**Planetary gearbox for small servo axes**

**Who needs it**
- Machine builders whose servo motors run too fast and with too little torque for the axis.
- It bolts between motor and machine wall and drives a coupling or pulley.

**Performance**
- Ratio exactly 5:1, output turning the same way as the motor.
- 40 Nm continuous; 80 Nm in an emergency stop without slip or failure.
- Input 4,000 rpm continuous, both directions.
- Backlash 12 arcmin or less at the output; no end play felt by hand.
- 340 N side load at mid-shaft, 450 N axial load either way.

**Size and environment**
- No wider than the 70 mm square motor.
- At most 130 mm from motor face to shaft end; at most 2 kg.
- IP54 with the motor fitted. Never regreased.

**Must fit**
- Machine: 52 H7 hole, 4 mm deep, with a 0.5 mm chamfer; four M5 screws on a 62 mm circle, on the diagonals.
- Output: smooth 16 h7 shaft for hubs 25 mm long, M5 thread in its end.
- Motor: 60 mm pilot up to 3.5 mm high; four M5 screws on a 75 mm circle, on the diagonals.
- Motor shafts are plain, without a key: 14 × 30 mm or 11 × 23 mm. They grow up to 0.2 mm towards the gearbox when warm.
- A fitter changes the motor with ordinary hand tools, without opening the greased space.

**Making and cost**
- 3,000 a year, in batches. Middle price.
- Made by a gear and turned-parts shop. It can't finish tooth flanks after hardening, and the volume pays only for small tools.

The designer's answer:

## Loads behind the ratings

I rate the unit as the brief asks: 40 Nm continuous, 80 Nm emergency, 340 N side load and 450 N axial load.

- Motor torque at 80 Nm, with 96 % efficiency assumed: 80 / 5 / 0.96 = 16.7 Nm. Every input joint must hold this.
- With three planets on a 15 mm radius, each pin takes 80,000 / (3 × 15) = 1,780 N. Each tooth mesh takes half of that.
- The ring teeth hold 80 − 16 = 64 Nm. The machine screws hold the full 80 Nm.

## Fitting 5:1 inside 70 mm

A sun of 24 teeth, planets of 36 and a fixed ring of 96 give 1 + 96/24 = 5. The sum 24 + 96 divides by three, so the planets are evenly spaced. Module 0.5 gives a 12 mm sun pitch circle and a 48 mm ring pitch circle.

| Choice | Taken | Alternative and why it loses |
|---|---|---|
| Tooth size | Module 0.5 | Module 1 with 12/18/48 teeth fits the same circles, but a 12-tooth sun is undercut and its root is only 9.5 mm, thinner than the 10 mm shank I need |
| Output bearings | One each side of the planets, 33 mm between centres | Two 12 mm bearings touching in front: 340 N gives 1,040 and 700 N on them, against 595 and 255 N, and the carrier overhangs |
| Ring gear | Cut in the housing | A separate ring allows a lighter housing, but adds a centring fit and a 64 Nm joint; the steel housing stays within 2 kg |
| Motor connection | Slit hub and clamp ring | A sun bored for the motor shaft is impossible: its root is 10.75 mm and the smallest shaft is 11 mm |
| Planet bearing | Loose needles | A plain bush on the 6 mm pin sees 12 MPa at 0.67 m/s, about 8 MPa·m/s, too much for greased bronze |

## Carrier and output shaft in one piece

The shaft and both carrier walls are one piece, so no joint between them carries the 80 Nm. The 16 mm shaft sees 16 × 80,000 / (π × 16³) = 100 MPa in torsion. Side load at mid-shaft adds 340 × 15.25 / 402 = 13 MPa of bending at the collar.

The walls hold each 6 mm pin at both ends across a 13.2 mm window. Bending is about 1,780 × 13.2 / 8 / 21.2 = 140 MPa. The rear bearing has a 40 mm bore so that it slides over the 39.8 mm carrier.

The bearings stand back to back. A graded shim on the shaft's shoulder sets about 0.03 mm of preload, and a second shim fills the room under the retaining ring. That removes end play without tight length tolerances.

## Where the backlash goes

Sun and planet teeth are each 0.015 mm thin, ring teeth 0.020 mm, and the needles have 0.010 mm of play. At the output this gives ((0.030 + 0.035) / 2 + 0.010) / 15 = 2.8 mrad, or 9.7 arcmin.

The hob leaves 0.007 mm on each flank of sun and planets. An outside firm hones it off after hardening. Gears that haven't been honed must not be assembled.

## Gripping a plain motor shaft

An M5 screw at 9.5 Nm pulls with about 9,500 / (0.2 × 5) = 9.5 kN. On an 11 mm shaft, with friction 0.12, an ideal clamp holds 0.12 × π × 9,500 × 11 = 39 Nm. Bending the ring, fingers and bush uses up part of this. I estimate 19 Nm at the loosest fits, so the diameters are held closely before slitting.

A slit bush adapts the 14 mm bore to the 11 mm shaft. The 60.1 mm motor recess is loose on purpose: the shaft is clamped first and sets the alignment.

The sun's shank is pressed into the hub, with 0.05 mm of interference as drawn. At half of that and the same friction of 0.12 it holds some 36 Nm before roughness losses.

A wave washer lets the input bearing move as the motor shaft grows. Its gap is 1 mm and its strip 0.4 mm thick, which leaves 0.6 mm.

## Keeping grease in and water out

Sealed ball bearings close both ends. The sun's shank plugs the hub. A 1.5 mm O-ring between flange and housing sits in 1.15 mm of radial room, a squeeze of 23 %. A rubber plug closes the clamp's key hole.

## Materials and processes at 3,000 a year

Bar, tube and plate suit these batches. Only the washer and the plug get their own tools.

| Piece | Material | Process and what it asks |
|---|---|---|
| Housing | 42CrMo4, tempered | Turned; both bearing seats and the tooth bore in one chucking; run-out groove for the tooth cutter; teeth nitrided outside; painted |
| Output shaft | 42CrMo4, tempered | Turned, journals ground in one holding; milled windows with round corners; pin holes positioned within 0.02 mm |
| Planets, sun | 16MnCr5 | Hobbed, case-hardened, ground, honed outside; chamfered tooth ends |
| Thrust washers | Tool steel O1 | Stamped, hardened, ground |
| Input hub | 42CrMo4, tempered | Turned, seat ground, then slit |
| Reducing bush | C45 | Turned and bored in one chucking, then slit |
| Clamp ring | 42CrMo4, tempered | Turned, milled, tapped, slit, blackened |
| Input flange | Aluminium 6061-T6 | Seat and spigot turned in one chucking; anodised |
| Motor adapter | Aluminium 6061-T6 | Milled from plate; anodised |
| Access plug | NBR | Moulded; the barb strips off the tool |

Bearings, needles, planet pins, shims, retaining rings, wave washer, O-ring, spring pin and screws are bought.

## Building from both ends

1. Fit the retaining ring in the housing. Press the rear bearing onto the carrier.
2. Load needles, planets and washers into the windows round a loading plug. Push it out with the pin.
3. Slide the carrier in from the rear. Add shim, output bearing, second shim and retaining ring from the front.
4. Put bearing, retaining ring and sun on the hub. Fit wave washer, hub, retaining ring and O-ring to the flange.
5. Grease, mesh the sun and screw on the flange.
6. Add bush, clamp ring, spring pin and screw, then adapter and plug.

## Check against the brief

| Target | Verdict |
|---|---|
| 5:1, same direction | Met, exact |
| 40 Nm continuous | To be tested. I estimate up to 1,440 MPa on honed sun flanks at 40 Nm, against about 1,500 allowed. Unhoned flanks would miss it |
| 80 Nm emergency | To be tested: the clamp is the narrowest link, about 19 Nm against 16.7 at the 80 Nm rating |
| 4,000 rpm, both ways | To be tested for heat and balance |
| 12 arcmin | Test every unit: 9.7 on drawn sizes, but over-honing and loose needles together can exceed 12. They may add only 0.009 mm at the 15 mm radius; the honing and needle limits must be set to that before release |
| No end play | Test every unit after shimming |
| 340 N side, 450 N axial | To be tested for bearing life; at 340 N the bearings carry 595 and 255 N, and the shaft sees 13 MPa of bending |
| 70 mm square, 130 mm long | Met: 70 and 114 mm |
| 2 kg | Met: 1.69 kg |
| IP54; no regreasing | To be tested |
| Machine, output and motor fits | Met: 3 mm pilot in the 4 mm hole, its 0.4 mm fillet inside the 0.5 mm chamfer; M5 holes on 62 and 75 mm circles; the shaft has 28 mm at full diameter for 25 mm hubs; a 3.5 mm motor pilot stays 0.5 mm off the hub, a 30 mm shaft 1 mm off the end of its bore |
| 0.2 mm shaft growth | Met: 0.6 mm available |
| Motor change | Met: lever out the plug and use hex keys and a torque wrench; the gear room stays shut |
| Middle price | Not costed; to be worked out for 3,000 a year, with the outside honing and nitriding |

Trade-offs I accept:
- The clamp needs a degreased shaft and the full 9.5 Nm.
- Gear centres use about 0.035 of 0.042 mm of radial room.
- Balance is poorer when the bush is left out.
- Honing and nitriding depend on outside firms.

Still open: the ends of the hub's slits yield locally at the first tightening. Fatigue there over repeated motor changes must be worked out; if it fails, the square slit ends must become round.

design.py (build123d, millimetres) builds the pieces and their assembly, and ends with product, the parts list, where each made piece names the folder of its shop programs. Its other words: bodies: what moves as one, the first standing still; joins: how the copies of a body hold; joints: a tree, each at 0 in the pose drawn; couples: gears, screws, belts and cables; order: each copy with the way it comes from, and how far; show: about six seconds of the product at work; stands: false if it is held, hung or bolted down; mounted: what a wall, door or bench holds; planet: wheels on a carrier; part_of: the larger machine; carries: the load of its use; yearly: how many are made in a year; spec: the ratings, loads, sizes and flows of such a product; tolerances: datums, sizes and fits that matter, by piece.

FILE: design.py
"""Single-stage planetary gearhead for a servo motor, 70 mm frame, ratio 5:1."""
from math import acos, cos, pi, radians, sin, tan

from build123d import *

# Each piece is built about its own z axis, with +z toward the output and +y up.

# Outside
BODY_D, HOUSING_L, NECK_L, ADAPTER_L, CORNER_D = 70, 50, 11, 18, 93
PILOT_D, PILOT_H, PILOT_FILLET, FACE_CIRCLE = 52, 3, 0.4, 62  # the 70 mm face pattern
SHAFT_D, SHAFT_OUT, SHAFT_FILLET, SHAFT_LEAD = 16, 35, 1, 1.5  # smooth shaft for a 16 mm coupling
COLLAR_OUT, BEARING_OUT = 4.5, 1
SCREWS, DIAGONAL = 4, 45  # holes on each bolt circle; all but the adapter's screws lie on the diagonals
EDGE, LEAD, PILOT_BEVEL, ADAPTER_EDGE, SEAM = 0.4, 0.6, 0.8, 0.3, 0.2  # chamfers

# Tapped holes: thread, pitch, depth
FACE_THREAD = (5, 0.8, 10)
END_THREAD = (5, 0.8, 12.5)
MOTOR_THREAD = (5, 0.8, 10)
FLANGE_THREAD = (3, 0.5, 6.5)
ADAPTER_THREAD = (4, 0.7, 7.5)
COUNTERSINK = 0.2

# Socket screws, ISO 4762 class 12.9: thread, length, head, key
FLANGE_SCREW, ADAPTER_SCREW, CLAMP_SCREW = (3, 12, 5.5, 2.5), (4, 10, 7, 3), (5, 16, 8.5, 4)

# Gears: spur teeth
MODULE, PRESSURE_ANGLE, TOOTH_CHAMFER = 0.5, 20, 0.5
THINNER, RING_THINNER = 0.015, 0.02  # off each tooth; with the needles' play, 10 arcmin of backlash at the output
HONE_STOCK = 0.007  # left on each flank of sun and planets by the hob, and honed off after hardening
SUN_TEETH, PLANET_TEETH, PLANETS = 24, 36, 3
RING_TEETH = SUN_TEETH + 2 * PLANET_TEETH
RATIO = 1 + RING_TEETH / SUN_TEETH
ORBIT = MODULE * (SUN_TEETH + PLANET_TEETH) / 2
SUN_W, SHANK_D, SHANK_L, SHANK_LEAD_ANGLE = 15, 10, 12.5, 15
PLANET_W, PLANET_BORE = 12, 10.01
RING_W, RING_BORE, RELIEF_D, RELIEF_W = 14, 47, 50, 3.15  # the bore before the teeth are cut, and the cutter's run-out

# Fits, on the diameter
SUN_PRESS, BEARING_PRESS = 0.05, 0.01
PIN_PRESS = 0.02  # taken off the reamer in the carrier's front wall, for bought rollers
SPIGOT_SLIP, SLIP, CLAMP_SLIP = 0.01, 0.03, 0.02  # play of the flange's spigot, of its boss, and in the clamp
SHANK_TIP_D = SHANK_D + SUN_PRESS - 2 * LEAD * tan(radians(SHANK_LEAD_ANGLE))

# Ball bearings: bore, inner ring's outside, seal's outside, outside, width, corner
JOURNAL_D, OUT_SEAT_D, OUT_BEARING_W = 22, 44, 12
CARRIER_JOURNAL_D, REAR_SEAT_D, CARRIER_BEARING_W = 40, 52, 7
HUB_D, IN_SEAT_D, IN_BEARING_W = 20, 37, 9
OUT_BEARING = (JOURNAL_D, 28, 39, OUT_SEAT_D, OUT_BEARING_W, 0.6)  # 60/22-2RS
CARRIER_BEARING = (CARRIER_JOURNAL_D, 44, 49, REAR_SEAT_D, CARRIER_BEARING_W, 0.3)  # 6808-2RS
IN_BEARING = (HUB_D, 25, 33, IN_SEAT_D, IN_BEARING_W, 0.3)  # 6904-2RS
SEAL_T, SEAL_DEPTH = 1, 0.3

# The output and carrier bearings stand back to back, one on each side of the planets. Their shims are picked for each unit:
# the one on the shaft's shoulder sets a preload of 0.03 (about 150 N), the one under the circlip takes up all that is left.
SHIM_BORE, SHIM_D, SHIM_T = JOURNAL_D + 0.1, 28, 0.5  # the rear one

# Retaining rings: groove diameter, thickness, width at the back, width at the eyes
SHAFT_CLIP = (21, 1.2, 2.8, 4.2)  # DIN 471 22
HUB_CLIP = (19, 1.2, 2.6, 4)  # DIN 471 20
HOUSING_CLIP = (46.5, 1.75, 4.2, 6)  # DIN 472 44
FLANGE_CLIP = (39, 1.5, 3.6, 5.5)  # DIN 472 37
CLIP_PLAY = 0.1  # on the side that bears no load

# Carrier and planet bearings
CARRIER_D, CARRIER_L, CARRIER_BORE, CARRIER_BORE_L = 39.8, 30, 19, 25  # the carrier bearing slides over it
SHOULDER_D, SHOULDER_L, RIM_D, RIM_L = 27, 2, 43.5, 2
WINDOW_W, WINDOW_H, WINDOW_R, WINDOW_FLOOR = 23, 13.2, 3.5, 4
PIN_D, PIN_L, NEEDLES, NEEDLE_D, NEEDLE_L = 6, 29.8, 12, 2, 11.8
WASHER_D, WASHER_BORE, WASHER_T = 13, 6.1, 0.5

# Input flange
SPIGOT_D, SPIGOT_L, LIP_D, BOSS_D, BOSS_L = REAR_SEAT_D - SPIGOT_SLIP, 4.6, 33, 43, 3
O_RING_CORD, O_GROOVE_D, O_GROOVE_W, O_GROOVE_Z = 1.5, 49.7, 2, 2.3
WAVE_D, WAVE_BORE, WAVE_T, WAVE_GAP, WAVE_FREE, WAVE_DRAWN = 36.5, 31, 0.4, 1, 2, 1.3
FLANGE_CIRCLE, FLANGE_HOLE, FLANGE_CBORE, FLANGE_CBORE_L = 62, 3.4, 6, 3.5
ADAPTER_CIRCLE, ADAPTER_HOLE, ADAPTER_FLOOR = 52, 4.5, 4

# Motor face for a 60 x 3 pilot and a 75 bolt circle; IEC 60072 shafts, 14 x 30 in the hub or 11 x 23 in the bush
MOTOR_PILOT, MOTOR_CIRCLE, MOTOR_SHAFT, MOTOR_SHAFT_L, SMALL_SHAFT = 60, 75, 14, 30, 11
RECESS_D = MOTOR_PILOT + 0.1  # loose, so that the motor's shaft sets the alignment
HUB_BORE = MOTOR_SHAFT + CLAMP_SLIP  # F7, for a k6 shaft
BUSH_SPRING = 0.05  # the slit bush is made so much larger than it sits, and holds itself in the hub
BUSH_D, BUSH_BORE = HUB_BORE + BUSH_SPRING, SMALL_SHAFT + CLAMP_SLIP + BUSH_SPRING

# Hub, clamp and plug
HUB_SETBACK, FINGER_D, FINGER_L, HUB_COLLAR_D, NOSE_D, NOSE_L = 4, 17, 14, 24, 17, 11
HUB_BORE_L = MOTOR_SHAFT_L + 1 - HUB_SETBACK
SLIT_W, SLIT_L = 1, 13.5
CLAMP_D, CLAMP_W, CLAMP_SLIT, CLAMP_OFFSET, CLAMP_SEAT, BALANCE_FLAT = 35, 11, 2, 12, 7.5, 15.5
CLAMP_THREAD, CLAMP_PITCH, CLAMP_HOLE, CLAMP_CBORE = CLAMP_SCREW[0], 0.8, 5.5, 9
CLAMP_PIN_D, CLAMP_PIN_L, CLAMP_PIN_HOLE = 2, 8, 2.3
ACCESS_D, ACCESS_CBORE, PLUG_HEAD_D, PLUG_WALL, PLUG_L, PLUG_GRIP = 8, 12, 11, 1, 4, 0.3
BARB_D, BARB_Z, PLUG_GROOVE_D, PLUG_GROOVE_DEEP, PLUG_GROOVE_W = 9, 2.2, 9.4, 3, 2
NOTCH_D, NOTCH_DEEP, NOTCH_OFFSET = 5, 2, 7.5

# Stations along the axis, from the mounting face
OUT_BEARING_Z = BEARING_OUT - OUT_BEARING_W
SHOULDER_Z = OUT_BEARING_Z - SHIM_T
CARRIER_Z = SHOULDER_Z - SHOULDER_L - CARRIER_L
CARRIER_BEARING_Z = CARRIER_Z + RIM_L
RING_Z = CARRIER_BEARING_Z + CARRIER_BEARING_W
MESH_Z = RING_Z + RING_W / 2
SUN_Z = MESH_Z - SUN_W / 2
IN_BEARING_Z = -HOUSING_L - IN_BEARING_W
MOTOR_Z = -HOUSING_L - NECK_L - ADAPTER_L
HUB_Z = MOTOR_Z + HUB_SETBACK

# The same stations in the pieces' own coordinates
SHAFT_END, COLLAR_END, WINDOW_Z = SHAFT_OUT - SHOULDER_Z, COLLAR_OUT - SHOULDER_Z, MESH_Z - SHOULDER_Z
CARRIER_END, RIM_END, JOURNAL_END = CARRIER_Z - SHOULDER_Z, CARRIER_BEARING_Z - SHOULDER_Z, RING_Z - SHOULDER_Z
HUB_L, HUB_SHOULDER = SUN_Z - HUB_Z, IN_BEARING_Z - HUB_Z
ACCESS_Z = HUB_SETBACK + CLAMP_W / 2

# Grooves: diameter, rear flank, width
HOUSING_GROOVE = (HOUSING_CLIP[0], OUT_BEARING_Z - HOUSING_CLIP[1], HOUSING_CLIP[1] + CLIP_PLAY)
RELIEF = (RELIEF_D, RING_Z + RING_W, RELIEF_W)
SHAFT_GROOVE = (SHAFT_CLIP[0], BEARING_OUT + SHIM_T - CLIP_PLAY - SHOULDER_Z, SHAFT_CLIP[1] + CLIP_PLAY)
HUB_GROOVE = (HUB_CLIP[0], HUB_SHOULDER + IN_BEARING_W, HUB_CLIP[1] + CLIP_PLAY)
FLANGE_GROOVE = (FLANGE_CLIP[0], -IN_BEARING_W - FLANGE_CLIP[1], FLANGE_CLIP[1] + CLIP_PLAY)
O_GROOVE = (O_GROOVE_D, O_GROOVE_Z - O_GROOVE_W / 2, O_GROOVE_W)


def half_section(*corners):
    """Half a turned section; a corner is (diameter, z), (diameter, z, chamfer) or (diameter, z, -radius)."""
    with BuildSketch(Plane.XZ) as section:
        Polygon(*[(d / 2, z) for d, z, *_ in corners], align=None)
        for d, z, size in (c for c in corners if len(c) == 3):
            (chamfer if size > 0 else fillet)(section.vertices().sort_by_distance((d / 2, z, 0))[0], abs(size))
    return section.sketch


def band(d, z, width, other_d):
    """The section of a groove or plain ring between two diameters."""
    return half_section((d, z), (other_d, z), (other_d, z + width), (d, z + width))


def drill_depth(thread):
    return thread[2] + 3 * thread[1]


def blind_hole(d, depth):
    """A drilled hole with its 140 degree point, down from z = 0."""
    with BuildPart() as hole:
        revolve(half_section((0, 0), (0, -depth - d / 2 * tan(radians(20))), (d, -depth), (d, 0)), Axis.Z)
    return hole.part


def tapped_hole(thread):
    """A blind, countersunk, tapped hole, down from z = 0."""
    d, pitch, depth = thread
    with BuildPart() as hole:
        revolve(half_section((0, 0), (0, -depth), (d, -depth), (d, -COUNTERSINK), (d + 2 * COUNTERSINK, 0)), Axis.Z)
        add(blind_hole(d - pitch, drill_depth(thread)))
    return hole.part


def flank(teeth, r, thinner):
    """The point at radius r on the involute flank of a tooth that lies on +x."""
    pitch_r, alpha = MODULE * teeth / 2, radians(PRESSURE_ANGLE)
    roll = acos(min(1, pitch_r * cos(alpha) / r))
    half = (pi * MODULE / 2 - thinner) / (2 * pitch_r) + tan(alpha) - alpha - tan(roll) + roll
    return Vector(r * cos(half), r * sin(half))


def toothed(teeth, below=1.25, above=1, thinner=THINNER, root_round=0.3, tip_round=0):
    """A spur gear's outline; its depth below and above the pitch circle and the roundings' heights are in modules."""
    pitch_r = MODULE * teeth / 2
    root, tip = pitch_r - below * MODULE, pitch_r + above * MODULE
    start = max(root + root_round * MODULE, pitch_r * cos(radians(PRESSURE_ANGLE)))
    foot, middle, corner = [flank(teeth, r, thinner) for r in (start, pitch_r, tip - tip_round * MODULE)]
    with BuildLine() as tooth:
        ThreePointArc(foot, middle, corner)
        mirror(about=Plane.XZ)
        ThreePointArc(corner, (tip, 0), (corner.X, -corner.Y))
        ThreePointArc(foot, Vector(root, 0).rotate(Axis.Z, 180 / teeth), Vector(foot.X, -foot.Y).rotate(Axis.Z, 360 / teeth))
    with BuildSketch() as outline:
        make_face([e.rotate(Axis.Z, k * 360 / teeth) for k in range(teeth) for e in tooth.edges()])
    return outline.sketch


def ring_teeth():
    """The opening of the ring gear, with a tooth on +x; its roots are fully rounded, and its tips clear the planets' fillets."""
    return toothed(RING_TEETH, 0.9, 1.3, -RING_THINNER, root_round=0, tip_round=0.3).rotate(Axis.Z, 180 / RING_TEETH)


def tooth_chamfer(teeth, z, way):
    """The section that is turned off the teeth's ends at z; way is 1 if the teeth lie above z, -1 if below."""
    tip = MODULE * (teeth + 2)
    return half_section((tip - 2 * TOOTH_CHAMFER, z), (tip + 2 * TOOTH_CHAMFER, z), (tip + 2 * TOOTH_CHAMFER, z + way * 2 * TOOTH_CHAMFER))


def make_housing():
    """Housing and ring gear in one piece; z = 0 on the mounting face."""
    relief_end = RING_Z + RING_W + RELIEF_W
    with BuildPart() as housing:
        revolve(half_section((OUT_SEAT_D, PILOT_H, PILOT_BEVEL), (OUT_SEAT_D, relief_end, EDGE), (RING_BORE, relief_end),
                             (RING_BORE, RING_Z, TOOTH_CHAMFER), (REAR_SEAT_D, RING_Z), (REAR_SEAT_D, -HOUSING_L, LEAD),
                             (BODY_D, -HOUSING_L, EDGE), (BODY_D, 0, EDGE),
                             (PILOT_D, 0, -PILOT_FILLET), (PILOT_D, PILOT_H, EDGE)), Axis.Z)
        revolve(band(*HOUSING_GROOVE, OUT_SEAT_D), Axis.Z, mode=Mode.SUBTRACT)
        revolve(band(*RELIEF, RING_BORE), Axis.Z, mode=Mode.SUBTRACT)
        extrude(Pos(Z=RING_Z) * ring_teeth(), RING_W, (0, 0, 1), mode=Mode.SUBTRACT)
        with PolarLocations(FACE_CIRCLE / 2, SCREWS, DIAGONAL):
            add(tapped_hole(FACE_THREAD), mode=Mode.SUBTRACT)
        with Locations(Plane.YX.offset(HOUSING_L)), PolarLocations(FLANGE_CIRCLE / 2, SCREWS, DIAGONAL):
            add(tapped_hole(FLANGE_THREAD), mode=Mode.SUBTRACT)
    return housing.part


def make_output_shaft():
    """Shaft and two-walled planet carrier in one piece; z = 0 on the front shoulder.
    A pin slides through the rear wall and the needles, and is pressed only into the front wall."""
    journal, rear_journal = JOURNAL_D + BEARING_PRESS, CARRIER_JOURNAL_D + BEARING_PRESS
    with BuildPart() as shaft:
        revolve(half_section((0, CARRIER_END + CARRIER_BORE_L), (CARRIER_BORE, CARRIER_END + CARRIER_BORE_L),
                             (CARRIER_BORE, CARRIER_END), (RIM_D, CARRIER_END, EDGE), (RIM_D, RIM_END),
                             (rear_journal, RIM_END), (rear_journal, JOURNAL_END), (CARRIER_D, JOURNAL_END),
                             (CARRIER_D, -SHOULDER_L, EDGE), (SHOULDER_D, -SHOULDER_L), (SHOULDER_D, 0),
                             (journal, 0), (journal, COLLAR_END, EDGE), (SHAFT_D, COLLAR_END, -SHAFT_FILLET),
                             (SHAFT_D, SHAFT_END - SHAFT_LEAD), (SHAFT_D - 2 * EDGE, SHAFT_END), (0, SHAFT_END)), Axis.Z)
        revolve(band(*SHAFT_GROOVE, journal), Axis.Z, mode=Mode.SUBTRACT)
        with Locations((0, 0, SHAFT_END)):
            add(tapped_hole(END_THREAD), mode=Mode.SUBTRACT)
        for k in range(PLANETS):
            with BuildSketch(Rot(Z=k * 360 / PLANETS) * Location(Plane.YZ.offset(WINDOW_FLOOR))):
                with Locations((0, WINDOW_Z)):
                    RectangleRounded(WINDOW_W, WINDOW_H, WINDOW_R)
            extrude(amount=CARRIER_D / 2, mode=Mode.SUBTRACT)
        with PolarLocations(ORBIT, PLANETS):
            Hole((PIN_D - PIN_PRESS) / 2)
        with Locations((0, 0, WINDOW_Z)), PolarLocations(ORBIT, PLANETS):
            Cylinder(PIN_D / 2, CARRIER_L, align=(Align.CENTER, Align.CENTER, Align.MAX), mode=Mode.SUBTRACT)
    return shaft.part


def make_planet():
    with BuildPart() as planet:
        extrude(toothed(PLANET_TEETH), PLANET_W, (0, 0, 1))
        for z, way in ((0, 1), (PLANET_W, -1)):
            revolve(tooth_chamfer(PLANET_TEETH, z, way), Axis.Z, mode=Mode.SUBTRACT)
        Hole(PLANET_BORE / 2)
    return planet.part


def make_sun():
    """The shank's shallow lead widens the hub's bore without shaving it."""
    shank = SHANK_D + SUN_PRESS
    with BuildPart() as sun:
        extrude(toothed(SUN_TEETH), SUN_W, (0, 0, 1))
        revolve(tooth_chamfer(SUN_TEETH, SUN_W, -1), Axis.Z, mode=Mode.SUBTRACT)
        revolve(half_section((0, 0), (0, -SHANK_L), (SHANK_TIP_D, -SHANK_L), (shank, LEAD - SHANK_L), (shank, 0)), Axis.Z)
    return sun.part


def make_thrust_washer():
    with BuildPart() as washer:
        revolve(band(WASHER_BORE, 0, WASHER_T, WASHER_D), Axis.Z)
    return washer.part


def make_input_flange():
    """The neck, which carries the input bearing; z = 0 on the face against the housing."""
    with BuildPart() as flange:
        revolve(half_section((LIP_D, SPIGOT_L, EDGE), (LIP_D, WAVE_GAP), (IN_SEAT_D, WAVE_GAP), (IN_SEAT_D, -NECK_L - BOSS_L, EDGE),
                             (BOSS_D - SLIP, -NECK_L - BOSS_L, EDGE), (BOSS_D - SLIP, -NECK_L), (BODY_D, -NECK_L, EDGE),
                             (BODY_D, 0, SEAM), (SPIGOT_D, 0), (SPIGOT_D, SPIGOT_L, EDGE)), Axis.Z)
        revolve(band(*FLANGE_GROOVE, IN_SEAT_D), Axis.Z, mode=Mode.SUBTRACT)
        revolve(band(*O_GROOVE, SPIGOT_D), Axis.Z, mode=Mode.SUBTRACT)
        with Locations(Plane.YX.offset(NECK_L)):
            with PolarLocations(FLANGE_CIRCLE / 2, SCREWS, DIAGONAL):
                CounterBoreHole(FLANGE_HOLE / 2, FLANGE_CBORE / 2, FLANGE_CBORE_L)
            with PolarLocations(ADAPTER_CIRCLE / 2, SCREWS):
                add(tapped_hole(ADAPTER_THREAD), mode=Mode.SUBTRACT)
    return flange.part


def make_input_hub():
    """Four fingers take the motor's shaft, the nose takes the sun; z = 0 on the motor end."""
    seat = HUB_D + BEARING_PRESS
    with BuildPart() as hub:
        revolve(half_section((HUB_BORE, 0, EDGE), (FINGER_D - CLAMP_SLIP, 0, EDGE), (FINGER_D - CLAMP_SLIP, FINGER_L),
                             (HUB_COLLAR_D, FINGER_L, EDGE), (HUB_COLLAR_D, HUB_SHOULDER), (seat, HUB_SHOULDER),
                             (seat, HUB_L - NOSE_L, EDGE), (NOSE_D, HUB_L - NOSE_L), (NOSE_D, HUB_L, EDGE),
                             (SHANK_D, HUB_L, EDGE), (SHANK_D, HUB_BORE_L), (HUB_BORE, HUB_BORE_L)), Axis.Z)
        revolve(band(*HUB_GROOVE, seat), Axis.Z, mode=Mode.SUBTRACT)
        with Locations((0, 0, SLIT_L / 2)), PolarLocations(0, 2, 0, 180):
            Box(2 * HUB_COLLAR_D, SLIT_W, SLIT_L, mode=Mode.SUBTRACT)
        with Locations(Plane.ZY.offset(FINGER_D / 2)), Locations((CLAMP_W / 2, 0)):
            Hole(CLAMP_PIN_HOLE / 2, FINGER_D / 2)
    return hub.part


def make_reducing_bush():
    with BuildPart() as bush:
        revolve(half_section((BUSH_BORE, 0, EDGE), (BUSH_D, 0), (BUSH_D, HUB_BORE_L, LEAD), (BUSH_BORE, HUB_BORE_L)), Axis.Z)
        Box(BUSH_D, SLIT_W, HUB_BORE_L, align=(Align.MIN, Align.CENTER, Align.MIN), mode=Mode.SUBTRACT)
    return bush.part


def make_clamp_ring():
    """The screw passes the upper jaw and draws the lower one across the slit. The flat opposite balances the input and lets
    the ring bend; the pin in it reaches into the hub, and keeps the ring captive with its slit over one of the hub's."""
    with BuildPart() as clamp:
        revolve(half_section((FINGER_D, -CLAMP_W / 2, EDGE), (CLAMP_D, -CLAMP_W / 2, EDGE), (CLAMP_D, CLAMP_W / 2, EDGE),
                             (FINGER_D, CLAMP_W / 2, EDGE)), Axis.Z)
        with Locations(Plane.ZX.offset(CLAMP_D / 2)), Locations((0, CLAMP_OFFSET)):
            CounterBoreHole(CLAMP_HOLE / 2, CLAMP_CBORE / 2, CLAMP_D / 2 - CLAMP_SEAT, CLAMP_D / 2)
            Hole(CLAMP_THREAD / 2)
        Box(CLAMP_D, CLAMP_SLIT, CLAMP_W, align=(Align.MIN, Align.CENTER, Align.CENTER), mode=Mode.SUBTRACT)
        split(bisect_by=Plane.YZ.offset(-BALANCE_FLAT))
        with Locations(Plane.ZY.offset(BALANCE_FLAT)):
            Hole(CLAMP_PIN_D / 2, BALANCE_FLAT)
    return clamp.part


def make_motor_adapter():
    """z = 0 on the motor face."""
    with BuildPart() as adapter:
        with BuildSketch():
            Rectangle(BODY_D, BODY_D)
            Circle(CORNER_D / 2, mode=Mode.INTERSECT)
        extrude(amount=ADAPTER_L)
        revolve(half_section((0, 0), (RECESS_D, 0), (RECESS_D, ADAPTER_L - ADAPTER_FLOOR), (BOSS_D, ADAPTER_L - ADAPTER_FLOOR),
                             (BOSS_D, ADAPTER_L), (0, ADAPTER_L)), Axis.Z, mode=Mode.SUBTRACT)
        rear, front = adapter.faces().sort_by(Axis.Z)[0], adapter.faces().sort_by(Axis.Z)[-1]
        chamfer(rear.edges() + front.edges(), ADAPTER_EDGE)
        with PolarLocations(ADAPTER_CIRCLE / 2, SCREWS):
            Hole(ADAPTER_HOLE / 2)
        with Locations(Plane.YX), PolarLocations(MOTOR_CIRCLE / 2, SCREWS, DIAGONAL):
            add(tapped_hole(MOTOR_THREAD), mode=Mode.SUBTRACT)
        with Locations(Plane.ZX.offset(BODY_D / 2)), Locations((ACCESS_Z, CLAMP_OFFSET)):  # hole for the hex key
            CounterBoreHole(ACCESS_D / 2, ACCESS_CBORE / 2, PLUG_WALL, BODY_D / 2)
            with Locations((0, 0, -PLUG_GROOVE_DEEP - PLUG_GROOVE_W / 2)):
                Cylinder(PLUG_GROOVE_D / 2, PLUG_GROOVE_W, mode=Mode.SUBTRACT)
            with Locations((0, -NOTCH_OFFSET)):  # notch to lever the plug out
                Hole(NOTCH_D / 2, NOTCH_DEEP)
    return adapter.part

def make_access_plug():
    """The sleeve seals in the key hole and the barb catches in its groove; z = 0 under the head."""
    sleeve = ACCESS_D + PLUG_GRIP
    hollow = sleeve - 2 * PLUG_WALL
    with BuildPart() as plug:
        revolve(half_section((0, 0), (hollow, 0), (hollow, -PLUG_L), (ACCESS_D - PLUG_GRIP, -PLUG_L), (BARB_D, -BARB_Z - 0.6),
                             (BARB_D, -BARB_Z - 0.3), (sleeve, -BARB_Z), (sleeve, 0), (PLUG_HEAD_D, 0),
                             (PLUG_HEAD_D, PLUG_WALL, 0.3), (0, PLUG_WALL)), Axis.Z)
    return plug.part


# Bought parts

def make_bearing(bore, land, seal, outside, width, corner):
    """Inner ring, outer ring (with the room of the balls) and one seal."""
    with BuildPart() as inner:
        revolve(half_section((bore, 0, corner), (land, 0), (land, width), (bore, width, corner)), Axis.Z)
    with BuildPart() as outer:
        revolve(half_section((seal, 0), (outside, 0, corner), (outside, width, corner), (seal, width)), Axis.Z)
        revolve(band(land + 0.1, SEAL_DEPTH + SEAL_T, width - 2 * (SEAL_DEPTH + SEAL_T), seal), Axis.Z)
    with BuildPart() as lip:
        revolve(band(land + 0.1, 0, SEAL_T, seal), Axis.Z)
    return inner.part, outer.part, lip.part


def make_clip(groove, thickness, back, lug, side):
    """A retaining ring with its eyes down; side is 1 on a shaft and -1 in a bore."""
    r, gap = groove / 2, 1.4 if side > 0 else groove / 5
    with BuildPart() as clip:
        with BuildSketch():
            Circle(max(r, r + side * lug))
            Circle(min(r, r + side * lug), mode=Mode.SUBTRACT)
            with BuildSketch(mode=Mode.PRIVATE) as taper:
                Circle(groove)
                with Locations((0, side * back / 4)):
                    Circle(r + side * back * 3 / 4, mode=Mode.SUBTRACT if side > 0 else Mode.INTERSECT)
                Rectangle(gap + 2 * lug, groove, align=(Align.CENTER, Align.MAX), mode=Mode.SUBTRACT)
            add(taper.sketch, mode=Mode.SUBTRACT)
            Rectangle(gap, groove, align=(Align.CENTER, Align.MAX), mode=Mode.SUBTRACT)
            eye_r, eye_x = r + side * lug * 0.55, (gap + lug) / 2
            with Locations(*[(x, -(eye_r ** 2 - x ** 2) ** 0.5) for x in (-eye_x, eye_x)]):
                Circle(1, mode=Mode.SUBTRACT)
        extrude(amount=thickness)
    return clip.part


def make_shim():
    with BuildPart() as shim:
        revolve(band(SHIM_BORE, 0, SHIM_T, SHIM_D), Axis.Z)
    return shim.part


def make_wave_washer():
    """Three waves, pressed from WAVE_FREE to WAVE_GAP with about 30 N; they give as the warm motor shaft grows."""
    rise = (WAVE_DRAWN - WAVE_T) / 2  # drawn only a little into its two seats
    rims = [Edge.make_spline([Vector(d / 2, 0, rise * cos(radians(3 * a)) - WAVE_T / 2).rotate(Axis.Z, a)
                              for a in range(0, 360, 10)], periodic=True) for d in (WAVE_BORE, WAVE_D)]
    with BuildPart() as washer:
        extrude(Face.make_surface_from_curves(*rims), WAVE_T, (0, 0, 1))
    return washer.part


def make_o_ring():
    with BuildPart() as o_ring:
        Torus((O_GROOVE_D + O_RING_CORD) / 2, O_RING_CORD / 2)
    return o_ring.part


def make_pin(d, length, bore=0):
    with BuildPart() as pin:
        revolve(half_section((bore, 0), (d, 0, d / 12), (d, length, d / 12), (bore, length)), Axis.Z)
    return pin.part


def make_screw(d, length, head, key):
    """ISO 4762"""
    with BuildPart() as screw:
        revolve(half_section((0, -length), (d, -length, d / 8), (d, 0), (head, 0), (head, d, d / 10), (0, d)), Axis.Z)
        with BuildSketch(Plane.XY.offset(d)):
            RegularPolygon(key / 2, 6, major_radius=False)
        extrude(amount=-0.55 * d, mode=Mode.SUBTRACT)
    return screw.part


def at(z):
    """The place of a piece whose origin lies on the gearhead's axis, at station z."""
    return Location(Plane.YZ) * Pos(0, BODY_D / 2, z)


def around(z, circle, count, start=0):
    return [at(z) * Rot(Z=start + k * 360 / count) * Pos(circle / 2, 0, 0) for k in range(count)]


def seal_places(z, width):
    return [at(z + SEAL_DEPTH), at(z + width - SEAL_DEPTH - SEAL_T)]


PLANET_PLACES = around(MESH_Z, 2 * ORBIT, PLANETS)

if __name__ == "__main__":
    planet, washer, needle = make_planet(), make_thrust_washer(), make_pin(NEEDLE_D, NEEDLE_L)
    planet_pin, shim = make_pin(PIN_D, PIN_L), make_shim()
    out_inner, out_outer, out_seal = make_bearing(*OUT_BEARING)
    carrier_inner, carrier_outer, carrier_seal = make_bearing(*CARRIER_BEARING)
    in_inner, in_outer, in_seal = make_bearing(*IN_BEARING)
    flange_screw, adapter_screw = make_screw(*FLANGE_SCREW), make_screw(*ADAPTER_SCREW)
    from_rear, from_top = Rot(X=180), Rot(X=-90)
    assembly = Compound(children=[
        at(0) * make_housing(),  # Housing-1
        at(OUT_BEARING_Z - HOUSING_CLIP[1]) * make_clip(*HOUSING_CLIP, -1),  # Housing circlip-1
        at(SHOULDER_Z) * make_output_shaft(),  # Output shaft-1
        at(OUT_BEARING_Z) * out_inner,  # Output bearing inner ring-1
        at(OUT_BEARING_Z) * out_outer,  # Output bearing outer ring-1
        *[p * out_seal for p in seal_places(OUT_BEARING_Z, OUT_BEARING_W)],  # Output bearing seal
        at(CARRIER_BEARING_Z) * carrier_inner,  # Carrier bearing inner ring-1
        at(CARRIER_BEARING_Z) * carrier_outer,  # Carrier bearing outer ring-1
        *[p * carrier_seal for p in seal_places(CARRIER_BEARING_Z, CARRIER_BEARING_W)],  # Carrier bearing seal
        *[at(z) * shim for z in (SHOULDER_Z, BEARING_OUT)],  # Shim
        at(BEARING_OUT + SHIM_T) * make_clip(*SHAFT_CLIP, 1),  # Shaft circlip-1
        *[p * Pos(Z=-PLANET_W / 2) * Rot(Z=180 / PLANET_TEETH) * planet for p in PLANET_PLACES],  # Planet
        *[p * planet_pin for p in around(CARRIER_Z, 2 * ORBIT, PLANETS)],  # Planet pin
        *[p * Pos(Z=z) * washer for p in PLANET_PLACES for z in (-WINDOW_H / 2, WINDOW_H / 2 - WASHER_T)],  # Thrust washer
        *[p * q * Pos(Z=-NEEDLE_L / 2) * needle for p in PLANET_PLACES for q in PolarLocations((PIN_D + PLANET_BORE) / 4, NEEDLES)],  # Needle
        at(SUN_Z) * make_sun(),  # Sun-1
        at(HUB_Z) * make_input_hub(),  # Input hub-1
        at(IN_BEARING_Z) * in_inner,  # Input bearing inner ring-1
        at(IN_BEARING_Z) * in_outer,  # Input bearing outer ring-1
        *[p * in_seal for p in seal_places(IN_BEARING_Z, IN_BEARING_W)],  # Input bearing seal
        at(IN_BEARING_Z + IN_BEARING_W) * make_clip(*HUB_CLIP, 1),  # Hub circlip-1
        at(-HOUSING_L) * make_input_flange(),  # Input flange-1
        at(WAVE_GAP / 2 - HOUSING_L) * make_wave_washer(),  # Wave washer-1
        at(IN_BEARING_Z - FLANGE_CLIP[1]) * make_clip(*FLANGE_CLIP, -1),  # Flange circlip-1
        at(O_GROOVE_Z - HOUSING_L) * make_o_ring(),  # O-ring-1
        *[p * from_rear * flange_screw for p in around(FLANGE_CBORE_L - HOUSING_L - NECK_L, FLANGE_CIRCLE, SCREWS, DIAGONAL)],  # Flange screw
        at(HUB_Z) * make_reducing_bush(),  # Reducing bush-1
        at(MOTOR_Z + ACCESS_Z) * make_clamp_ring(),  # Clamp ring-1
        at(MOTOR_Z + ACCESS_Z) * Pos(X=-BALANCE_FLAT) * Rot(Y=90) * make_pin(CLAMP_PIN_D, CLAMP_PIN_L, CLAMP_PIN_D - 0.8),  # Spring pin-1
        at(MOTOR_Z + ACCESS_Z) * Pos(CLAMP_OFFSET, CLAMP_SEAT) * from_top * make_screw(*CLAMP_SCREW),  # Clamp screw-1
        at(MOTOR_Z) * make_motor_adapter(),  # Motor adapter-1
        *[p * from_rear * adapter_screw for p in around(MOTOR_Z + ADAPTER_L - ADAPTER_FLOOR, ADAPTER_CIRCLE, SCREWS)],  # Adapter screw
        at(MOTOR_Z + ACCESS_Z) * Pos(CLAMP_OFFSET, BODY_D / 2 - PLUG_WALL) * from_top * make_access_plug(),  # Access plug-1
    ])


def copies(name, count, first=1):
    return [f"{name}-{k}" for k in range(first, first + count)]


def made(name, material, finish, **more):
    return {name: {"folder": name.lower().replace(" ", "_"), "material": material, "finish": finish, **more}}


def bought(name, unit, material="bearing steel 100Cr6", finish="steel", **more):
    return {name: {"bought": unit, "material": material, "finish": finish, **more}}


def bearing(name, unit):
    return {**bought(f"{name} inner ring", unit), **bought(f"{name} outer ring", unit),
            **bought(f"{name} seal", unit, "rubber NBR", "black rubber")}


def bearing_parts(name):
    return [f"{name} inner ring-1", f"{name} outer ring-1", *copies(f"{name} seal", 2)]


def put(parts, way, travel):
    return {"put": parts if isinstance(parts, list) else [parts], "from": way, "travel": travel}


def held(d, z, size, x=0, y=0, **more):
    """The tolerance of the diameter d at station z of a piece."""
    return {"at": [x, y, z], "d": d, "size": size, **more}


FRONT, REAR, TOP = [1, 0, 0], [-1, 0, 0], [0, 0, 1]
CLIP = {"material": "spring steel", "finish": "blackened steel", "flexible": True}
INNER_RINGS = ["Output bearing inner ring-1", "Carrier bearing inner ring-1"]
NUMBERS = range(1, PLANETS + 1)
TORQUE, STOP_TORQUE, EFFICIENCY, RADIAL_LOAD, AXIAL_LOAD = 40, 80, 0.96, 340, 450  # ratings: Nm nominal and in an emergency, N

product = {
    "name": "Planetary servo gearhead, 70 mm frame, 5:1",
    "yearly": 3000,
    "pieces": {
        # All 42CrMo4 is bought quenched and tempered to 30 HRC, so the ring teeth need no quench after they are cut
        **made("Housing", "alloy steel 42CrMo4", "#7a7c7f paint", inside="steel"),  # the masked face and pilot stay bright too
        **made("Output shaft", "alloy steel 42CrMo4", "steel"),
        **made("Planet", "case-hardening steel 16MnCr5", "steel"),
        **made("Sun", "case-hardening steel 16MnCr5", "steel"),
        **made("Thrust washer", "tool steel O1", "steel"),
        **made("Input flange", "aluminium 6061-T6", "aluminium"),
        **made("Input hub", "alloy steel 42CrMo4", "steel"),
        **made("Reducing bush", "steel C45", "steel"),
        **made("Clamp ring", "alloy steel 42CrMo4", "blackened steel"),
        **made("Motor adapter", "aluminium 6061-T6", "aluminium"),
        **made("Access plug", "rubber NBR", "black rubber"),
        **bearing("Output bearing", "ball bearing 60/22-2RS, 22 x 44 x 12"),
        **bearing("Carrier bearing", "ball bearing 6808-2RS, 40 x 52 x 7"),
        **bearing("Input bearing", "ball bearing 6904-2RS, 20 x 37 x 9"),
        **bought("Needle", "needle roller DIN 5402 2 x 11.8, hardened"),
        **bought("Planet pin", "needle roller ISO 3096 6 x 29.8 G2 0/-0.002, hardened 60 HRC, lapped to Ra 0.1"),
        **bought("Shim", f"shim ring {JOURNAL_D} x {SHIM_D} x {SHIM_T}, graded in steps of 0.01", "spring steel"),
        **bought("Spring pin", "spring pin ISO 8752 2 x 8", "spring steel"),  # drawn as fitted and without its slot
        **bought("Shaft circlip", "circlip DIN 471 22 x 1.2", **CLIP),
        **bought("Hub circlip", "circlip DIN 471 20 x 1.2", **CLIP),
        **bought("Housing circlip", "circlip DIN 472 44 x 1.75", **CLIP),
        **bought("Flange circlip", "circlip DIN 472 37 x 1.5", **CLIP),
        **bought("Wave washer", f"wave washer {WAVE_D} x {WAVE_BORE} x {WAVE_T}, free height {WAVE_FREE}", **CLIP),
        **bought("O-ring", "ORING 49x1.5", "rubber NBR", "black rubber"),  # drawn stretched on its groove
        # The gear room has a lifetime fill of grease, and the flange and adapter screws have threadlocker
        "Flange screw": {"bought": "ISO4762 M{}x{}".format(*FLANGE_SCREW)},
        "Adapter screw": {"bought": "ISO4762 M{}x{}".format(*ADAPTER_SCREW)},
        "Clamp screw": {"bought": "ISO4762 M{}x{}".format(*CLAMP_SCREW)},
    },
    "bodies": {
        "frame": ["Housing-1"],
        "input": ["Input hub-1", "Sun-1", "Input bearing inner ring-1", "Hub circlip-1",
                  "Reducing bush-1", "Clamp ring-1", "Spring pin-1", "Clamp screw-1"],
        # The needles roll between pin and planet, and the thrust washers are free on their pins
        "carrier": ["Output shaft-1", *INNER_RINGS, *copies("Shim", 2), "Shaft circlip-1",
                    *copies("Planet pin", PLANETS), *copies("Thrust washer", 2 * PLANETS), *copies("Needle", NEEDLES * PLANETS)],
        **{f"planet {k}": [f"Planet-{k}"] for k in NUMBERS},
    },
    "joins": [
        *[[p, "Output shaft-1", "press"] for p in copies("Planet pin", PLANETS) + INNER_RINGS],
        *[[p, "Input hub-1", "press"] for p in ("Sun-1", "Input bearing inner ring-1")],
        ["Spring pin-1", "Clamp ring-1", "press"],
        # The clamp screw, at 9.5 Nm, closes ring, fingers and bush on the motor's shaft, which isn't drawn
        ["Clamp ring-1", "Input hub-1", "clamp"],
        ["Input hub-1", "Reducing bush-1", "clamp"],
        ["Access plug-1", "Motor adapter-1", "snap"],
    ],
    "joints": [
        {"name": "input", "type": "hinge", "on": "frame", "moves": "input", "at": [IN_BEARING_Z + IN_BEARING_W / 2, 0, BODY_D / 2], "axis": FRONT},
        {"name": "output", "type": "hinge", "on": "frame", "moves": "carrier", "at": [MESH_Z, 0, BODY_D / 2], "axis": FRONT},
        *[{"name": f"planet {k}", "type": "hinge", "on": "carrier", "moves": f"planet {k}", "at": list(p.position), "axis": FRONT}
          for k, p in zip(NUMBERS, PLANET_PLACES)],
    ],
    "couples": [
        {"follows": "output", "drive": "input", "ratio": 1 / RATIO, "between": ["Planet-1", "Sun-1"], "planet": True},
        *[{"follows": f"planet {k}", "drive": "output", "ratio": -RING_TEETH / PLANET_TEETH, "between": [f"Planet-{k}", "Housing-1"], "planet": True}
          for k in NUMBERS],
    ],
    "order": [
        {"put": ["Housing-1"]},
        put("Housing circlip-1", FRONT, 18),
        {"group": "carrier", "steps": [
            {"put": ["Output shaft-1"]},
            put(bearing_parts("Carrier bearing"), FRONT, 80),
            # The needles are greased in round a loading plug, which also centres the washers until the pin pushes it out
            *[step for k, p in zip(NUMBERS, PLANET_PLACES) for step in (
                {"group": f"planet {k}", "steps": [
                    {"put": [f"Thrust washer-{2 * k - 1}"]},
                    put(f"Planet-{k}", FRONT, 15),
                    *[put(n, FRONT, 15) for n in copies("Needle", NEEDLES, NEEDLES * (k - 1) + 1)],
                    put(f"Thrust washer-{2 * k}", FRONT, 5)]},
                put(f"@planet {k}", list(p.x_axis.direction), 20),
                put(f"Planet pin-{k}", REAR, 32))]]},
        put("@carrier", REAR, 90),
        put("Shim-1", FRONT, 50),
        put(bearing_parts("Output bearing"), FRONT, 48),
        put("Shim-2", FRONT, 36),
        put("Shaft circlip-1", FRONT, 36),
        {"group": "input side", "steps": [
            {"put": ["Input flange-1"]},
            put("Wave washer-1", REAR, 16),
            {"group": "hub", "steps": [
                {"put": ["Input hub-1"]},
                put(bearing_parts("Input bearing"), FRONT, 26),
                put("Hub circlip-1", FRONT, 18),
                put("Sun-1", FRONT, 15)]},
            put("@hub", REAR, 46),
            put("Flange circlip-1", REAR, 18),
            put("O-ring-1", FRONT, 30)]},
        put("@input side", REAR, 32),
        put(copies("Flange screw", SCREWS), REAR, 20),
        put("Reducing bush-1", REAR, 30),
        put("Clamp ring-1", REAR, 14),
        put("Spring pin-1", [0, -1, 0], 12),
        put("Clamp screw-1", TOP, 26),
        put("Motor adapter-1", REAR, 18),
        put(copies("Adapter screw", SCREWS), REAR, 26),
        put("Access plug-1", TOP, 8),
    ],
    "tolerances": {
        # The clamp: play between ring, fingers, bush and motor shaft costs grip. These sizes hold before slitting
        "Clamp ring": {"features": [held(FINGER_D, 0, "JS7")]},
        "Input hub": {"features": [held(FINGER_D - CLAMP_SLIP, CLAMP_W, "js7"), held(HUB_BORE, HUB_SHOULDER, [-0.004, 0.014])]},
        "Reducing bush": {"features": [held(BUSH_D, CLAMP_W, "h6"), held(BUSH_BORE, CLAMP_W, "H6")]},
        # The output face, the output bearing's seat, and what sets the gears' centres and play
        "Housing": {"features": [held(PILOT_D, PILOT_H / 2, "h7")]},
        "Output shaft": {"features": [held(SHAFT_D, (COLLAR_END + SHAFT_END) / 2, "h7"), held(JOURNAL_D + BEARING_PRESS, OUT_BEARING_W / 2, "h6"),
                                      *[held(PIN_D - PIN_PRESS, WINDOW_Z + PLANET_W, "H7", p.position.X, p.position.Y, position=0.02)
                                        for p in PolarLocations(ORBIT, PLANETS)]]},
        "Input flange": {"features": [held(SPIGOT_D, O_GROOVE_Z + side * O_RING_CORD, "h6") for side in (-1, 1)]},
        "Planet": {"features": [held(PLANET_BORE, PLANET_W / 2, "JS5")]},
    },
    "show": [{"move": {"input": 360 * RATIO}, "seconds": 6, "steady": True}],
    "part_of": "servo axis of a machine",
    "stands": False,
    "mounted": ["Housing-1"],
    "carries": [{"on": ["Output shaft-1"], "newtons": RADIAL_LOAD}],
    "spec": {
        "size": [SHAFT_OUT - MOTOR_Z, BODY_D, BODY_D],
        "grams": 1690,
        "ip": 54,  # with the motor on
        "mates": [["Housing-1", f"PCD {FACE_CIRCLE}"], ["Housing-1", "M5"], ["Motor adapter-1", f"PCD {MOTOR_CIRCLE}"], ["Output shaft-1", "M5"]],
        "loads": [{"joint": "output", "newton_metres": STOP_TORQUE}, {"joint": "input", "newton_metres": STOP_TORQUE / RATIO},
                  {"on": "Output shaft-1", "newtons": RADIAL_LOAD, "way": [0, 0, -1], "at": [(SHAFT_OUT + COLLAR_OUT) / 2, 0, BODY_D / 2]},
                  {"on": "Output shaft-1", "newtons": AXIAL_LOAD, "way": REAR, "at": [SHAFT_OUT, 0, BODY_D / 2]}],
        # The motor is the user's: "rated" is the input torque that gives the nominal output
        "work": [{"drive": "input", "by": "motor", "out": "output", "travel": 360 / RATIO, "newtons": 1000 * TORQUE,
                  "rated": 1000 * TORQUE / RATIO / EFFICIENCY}],
    },
}
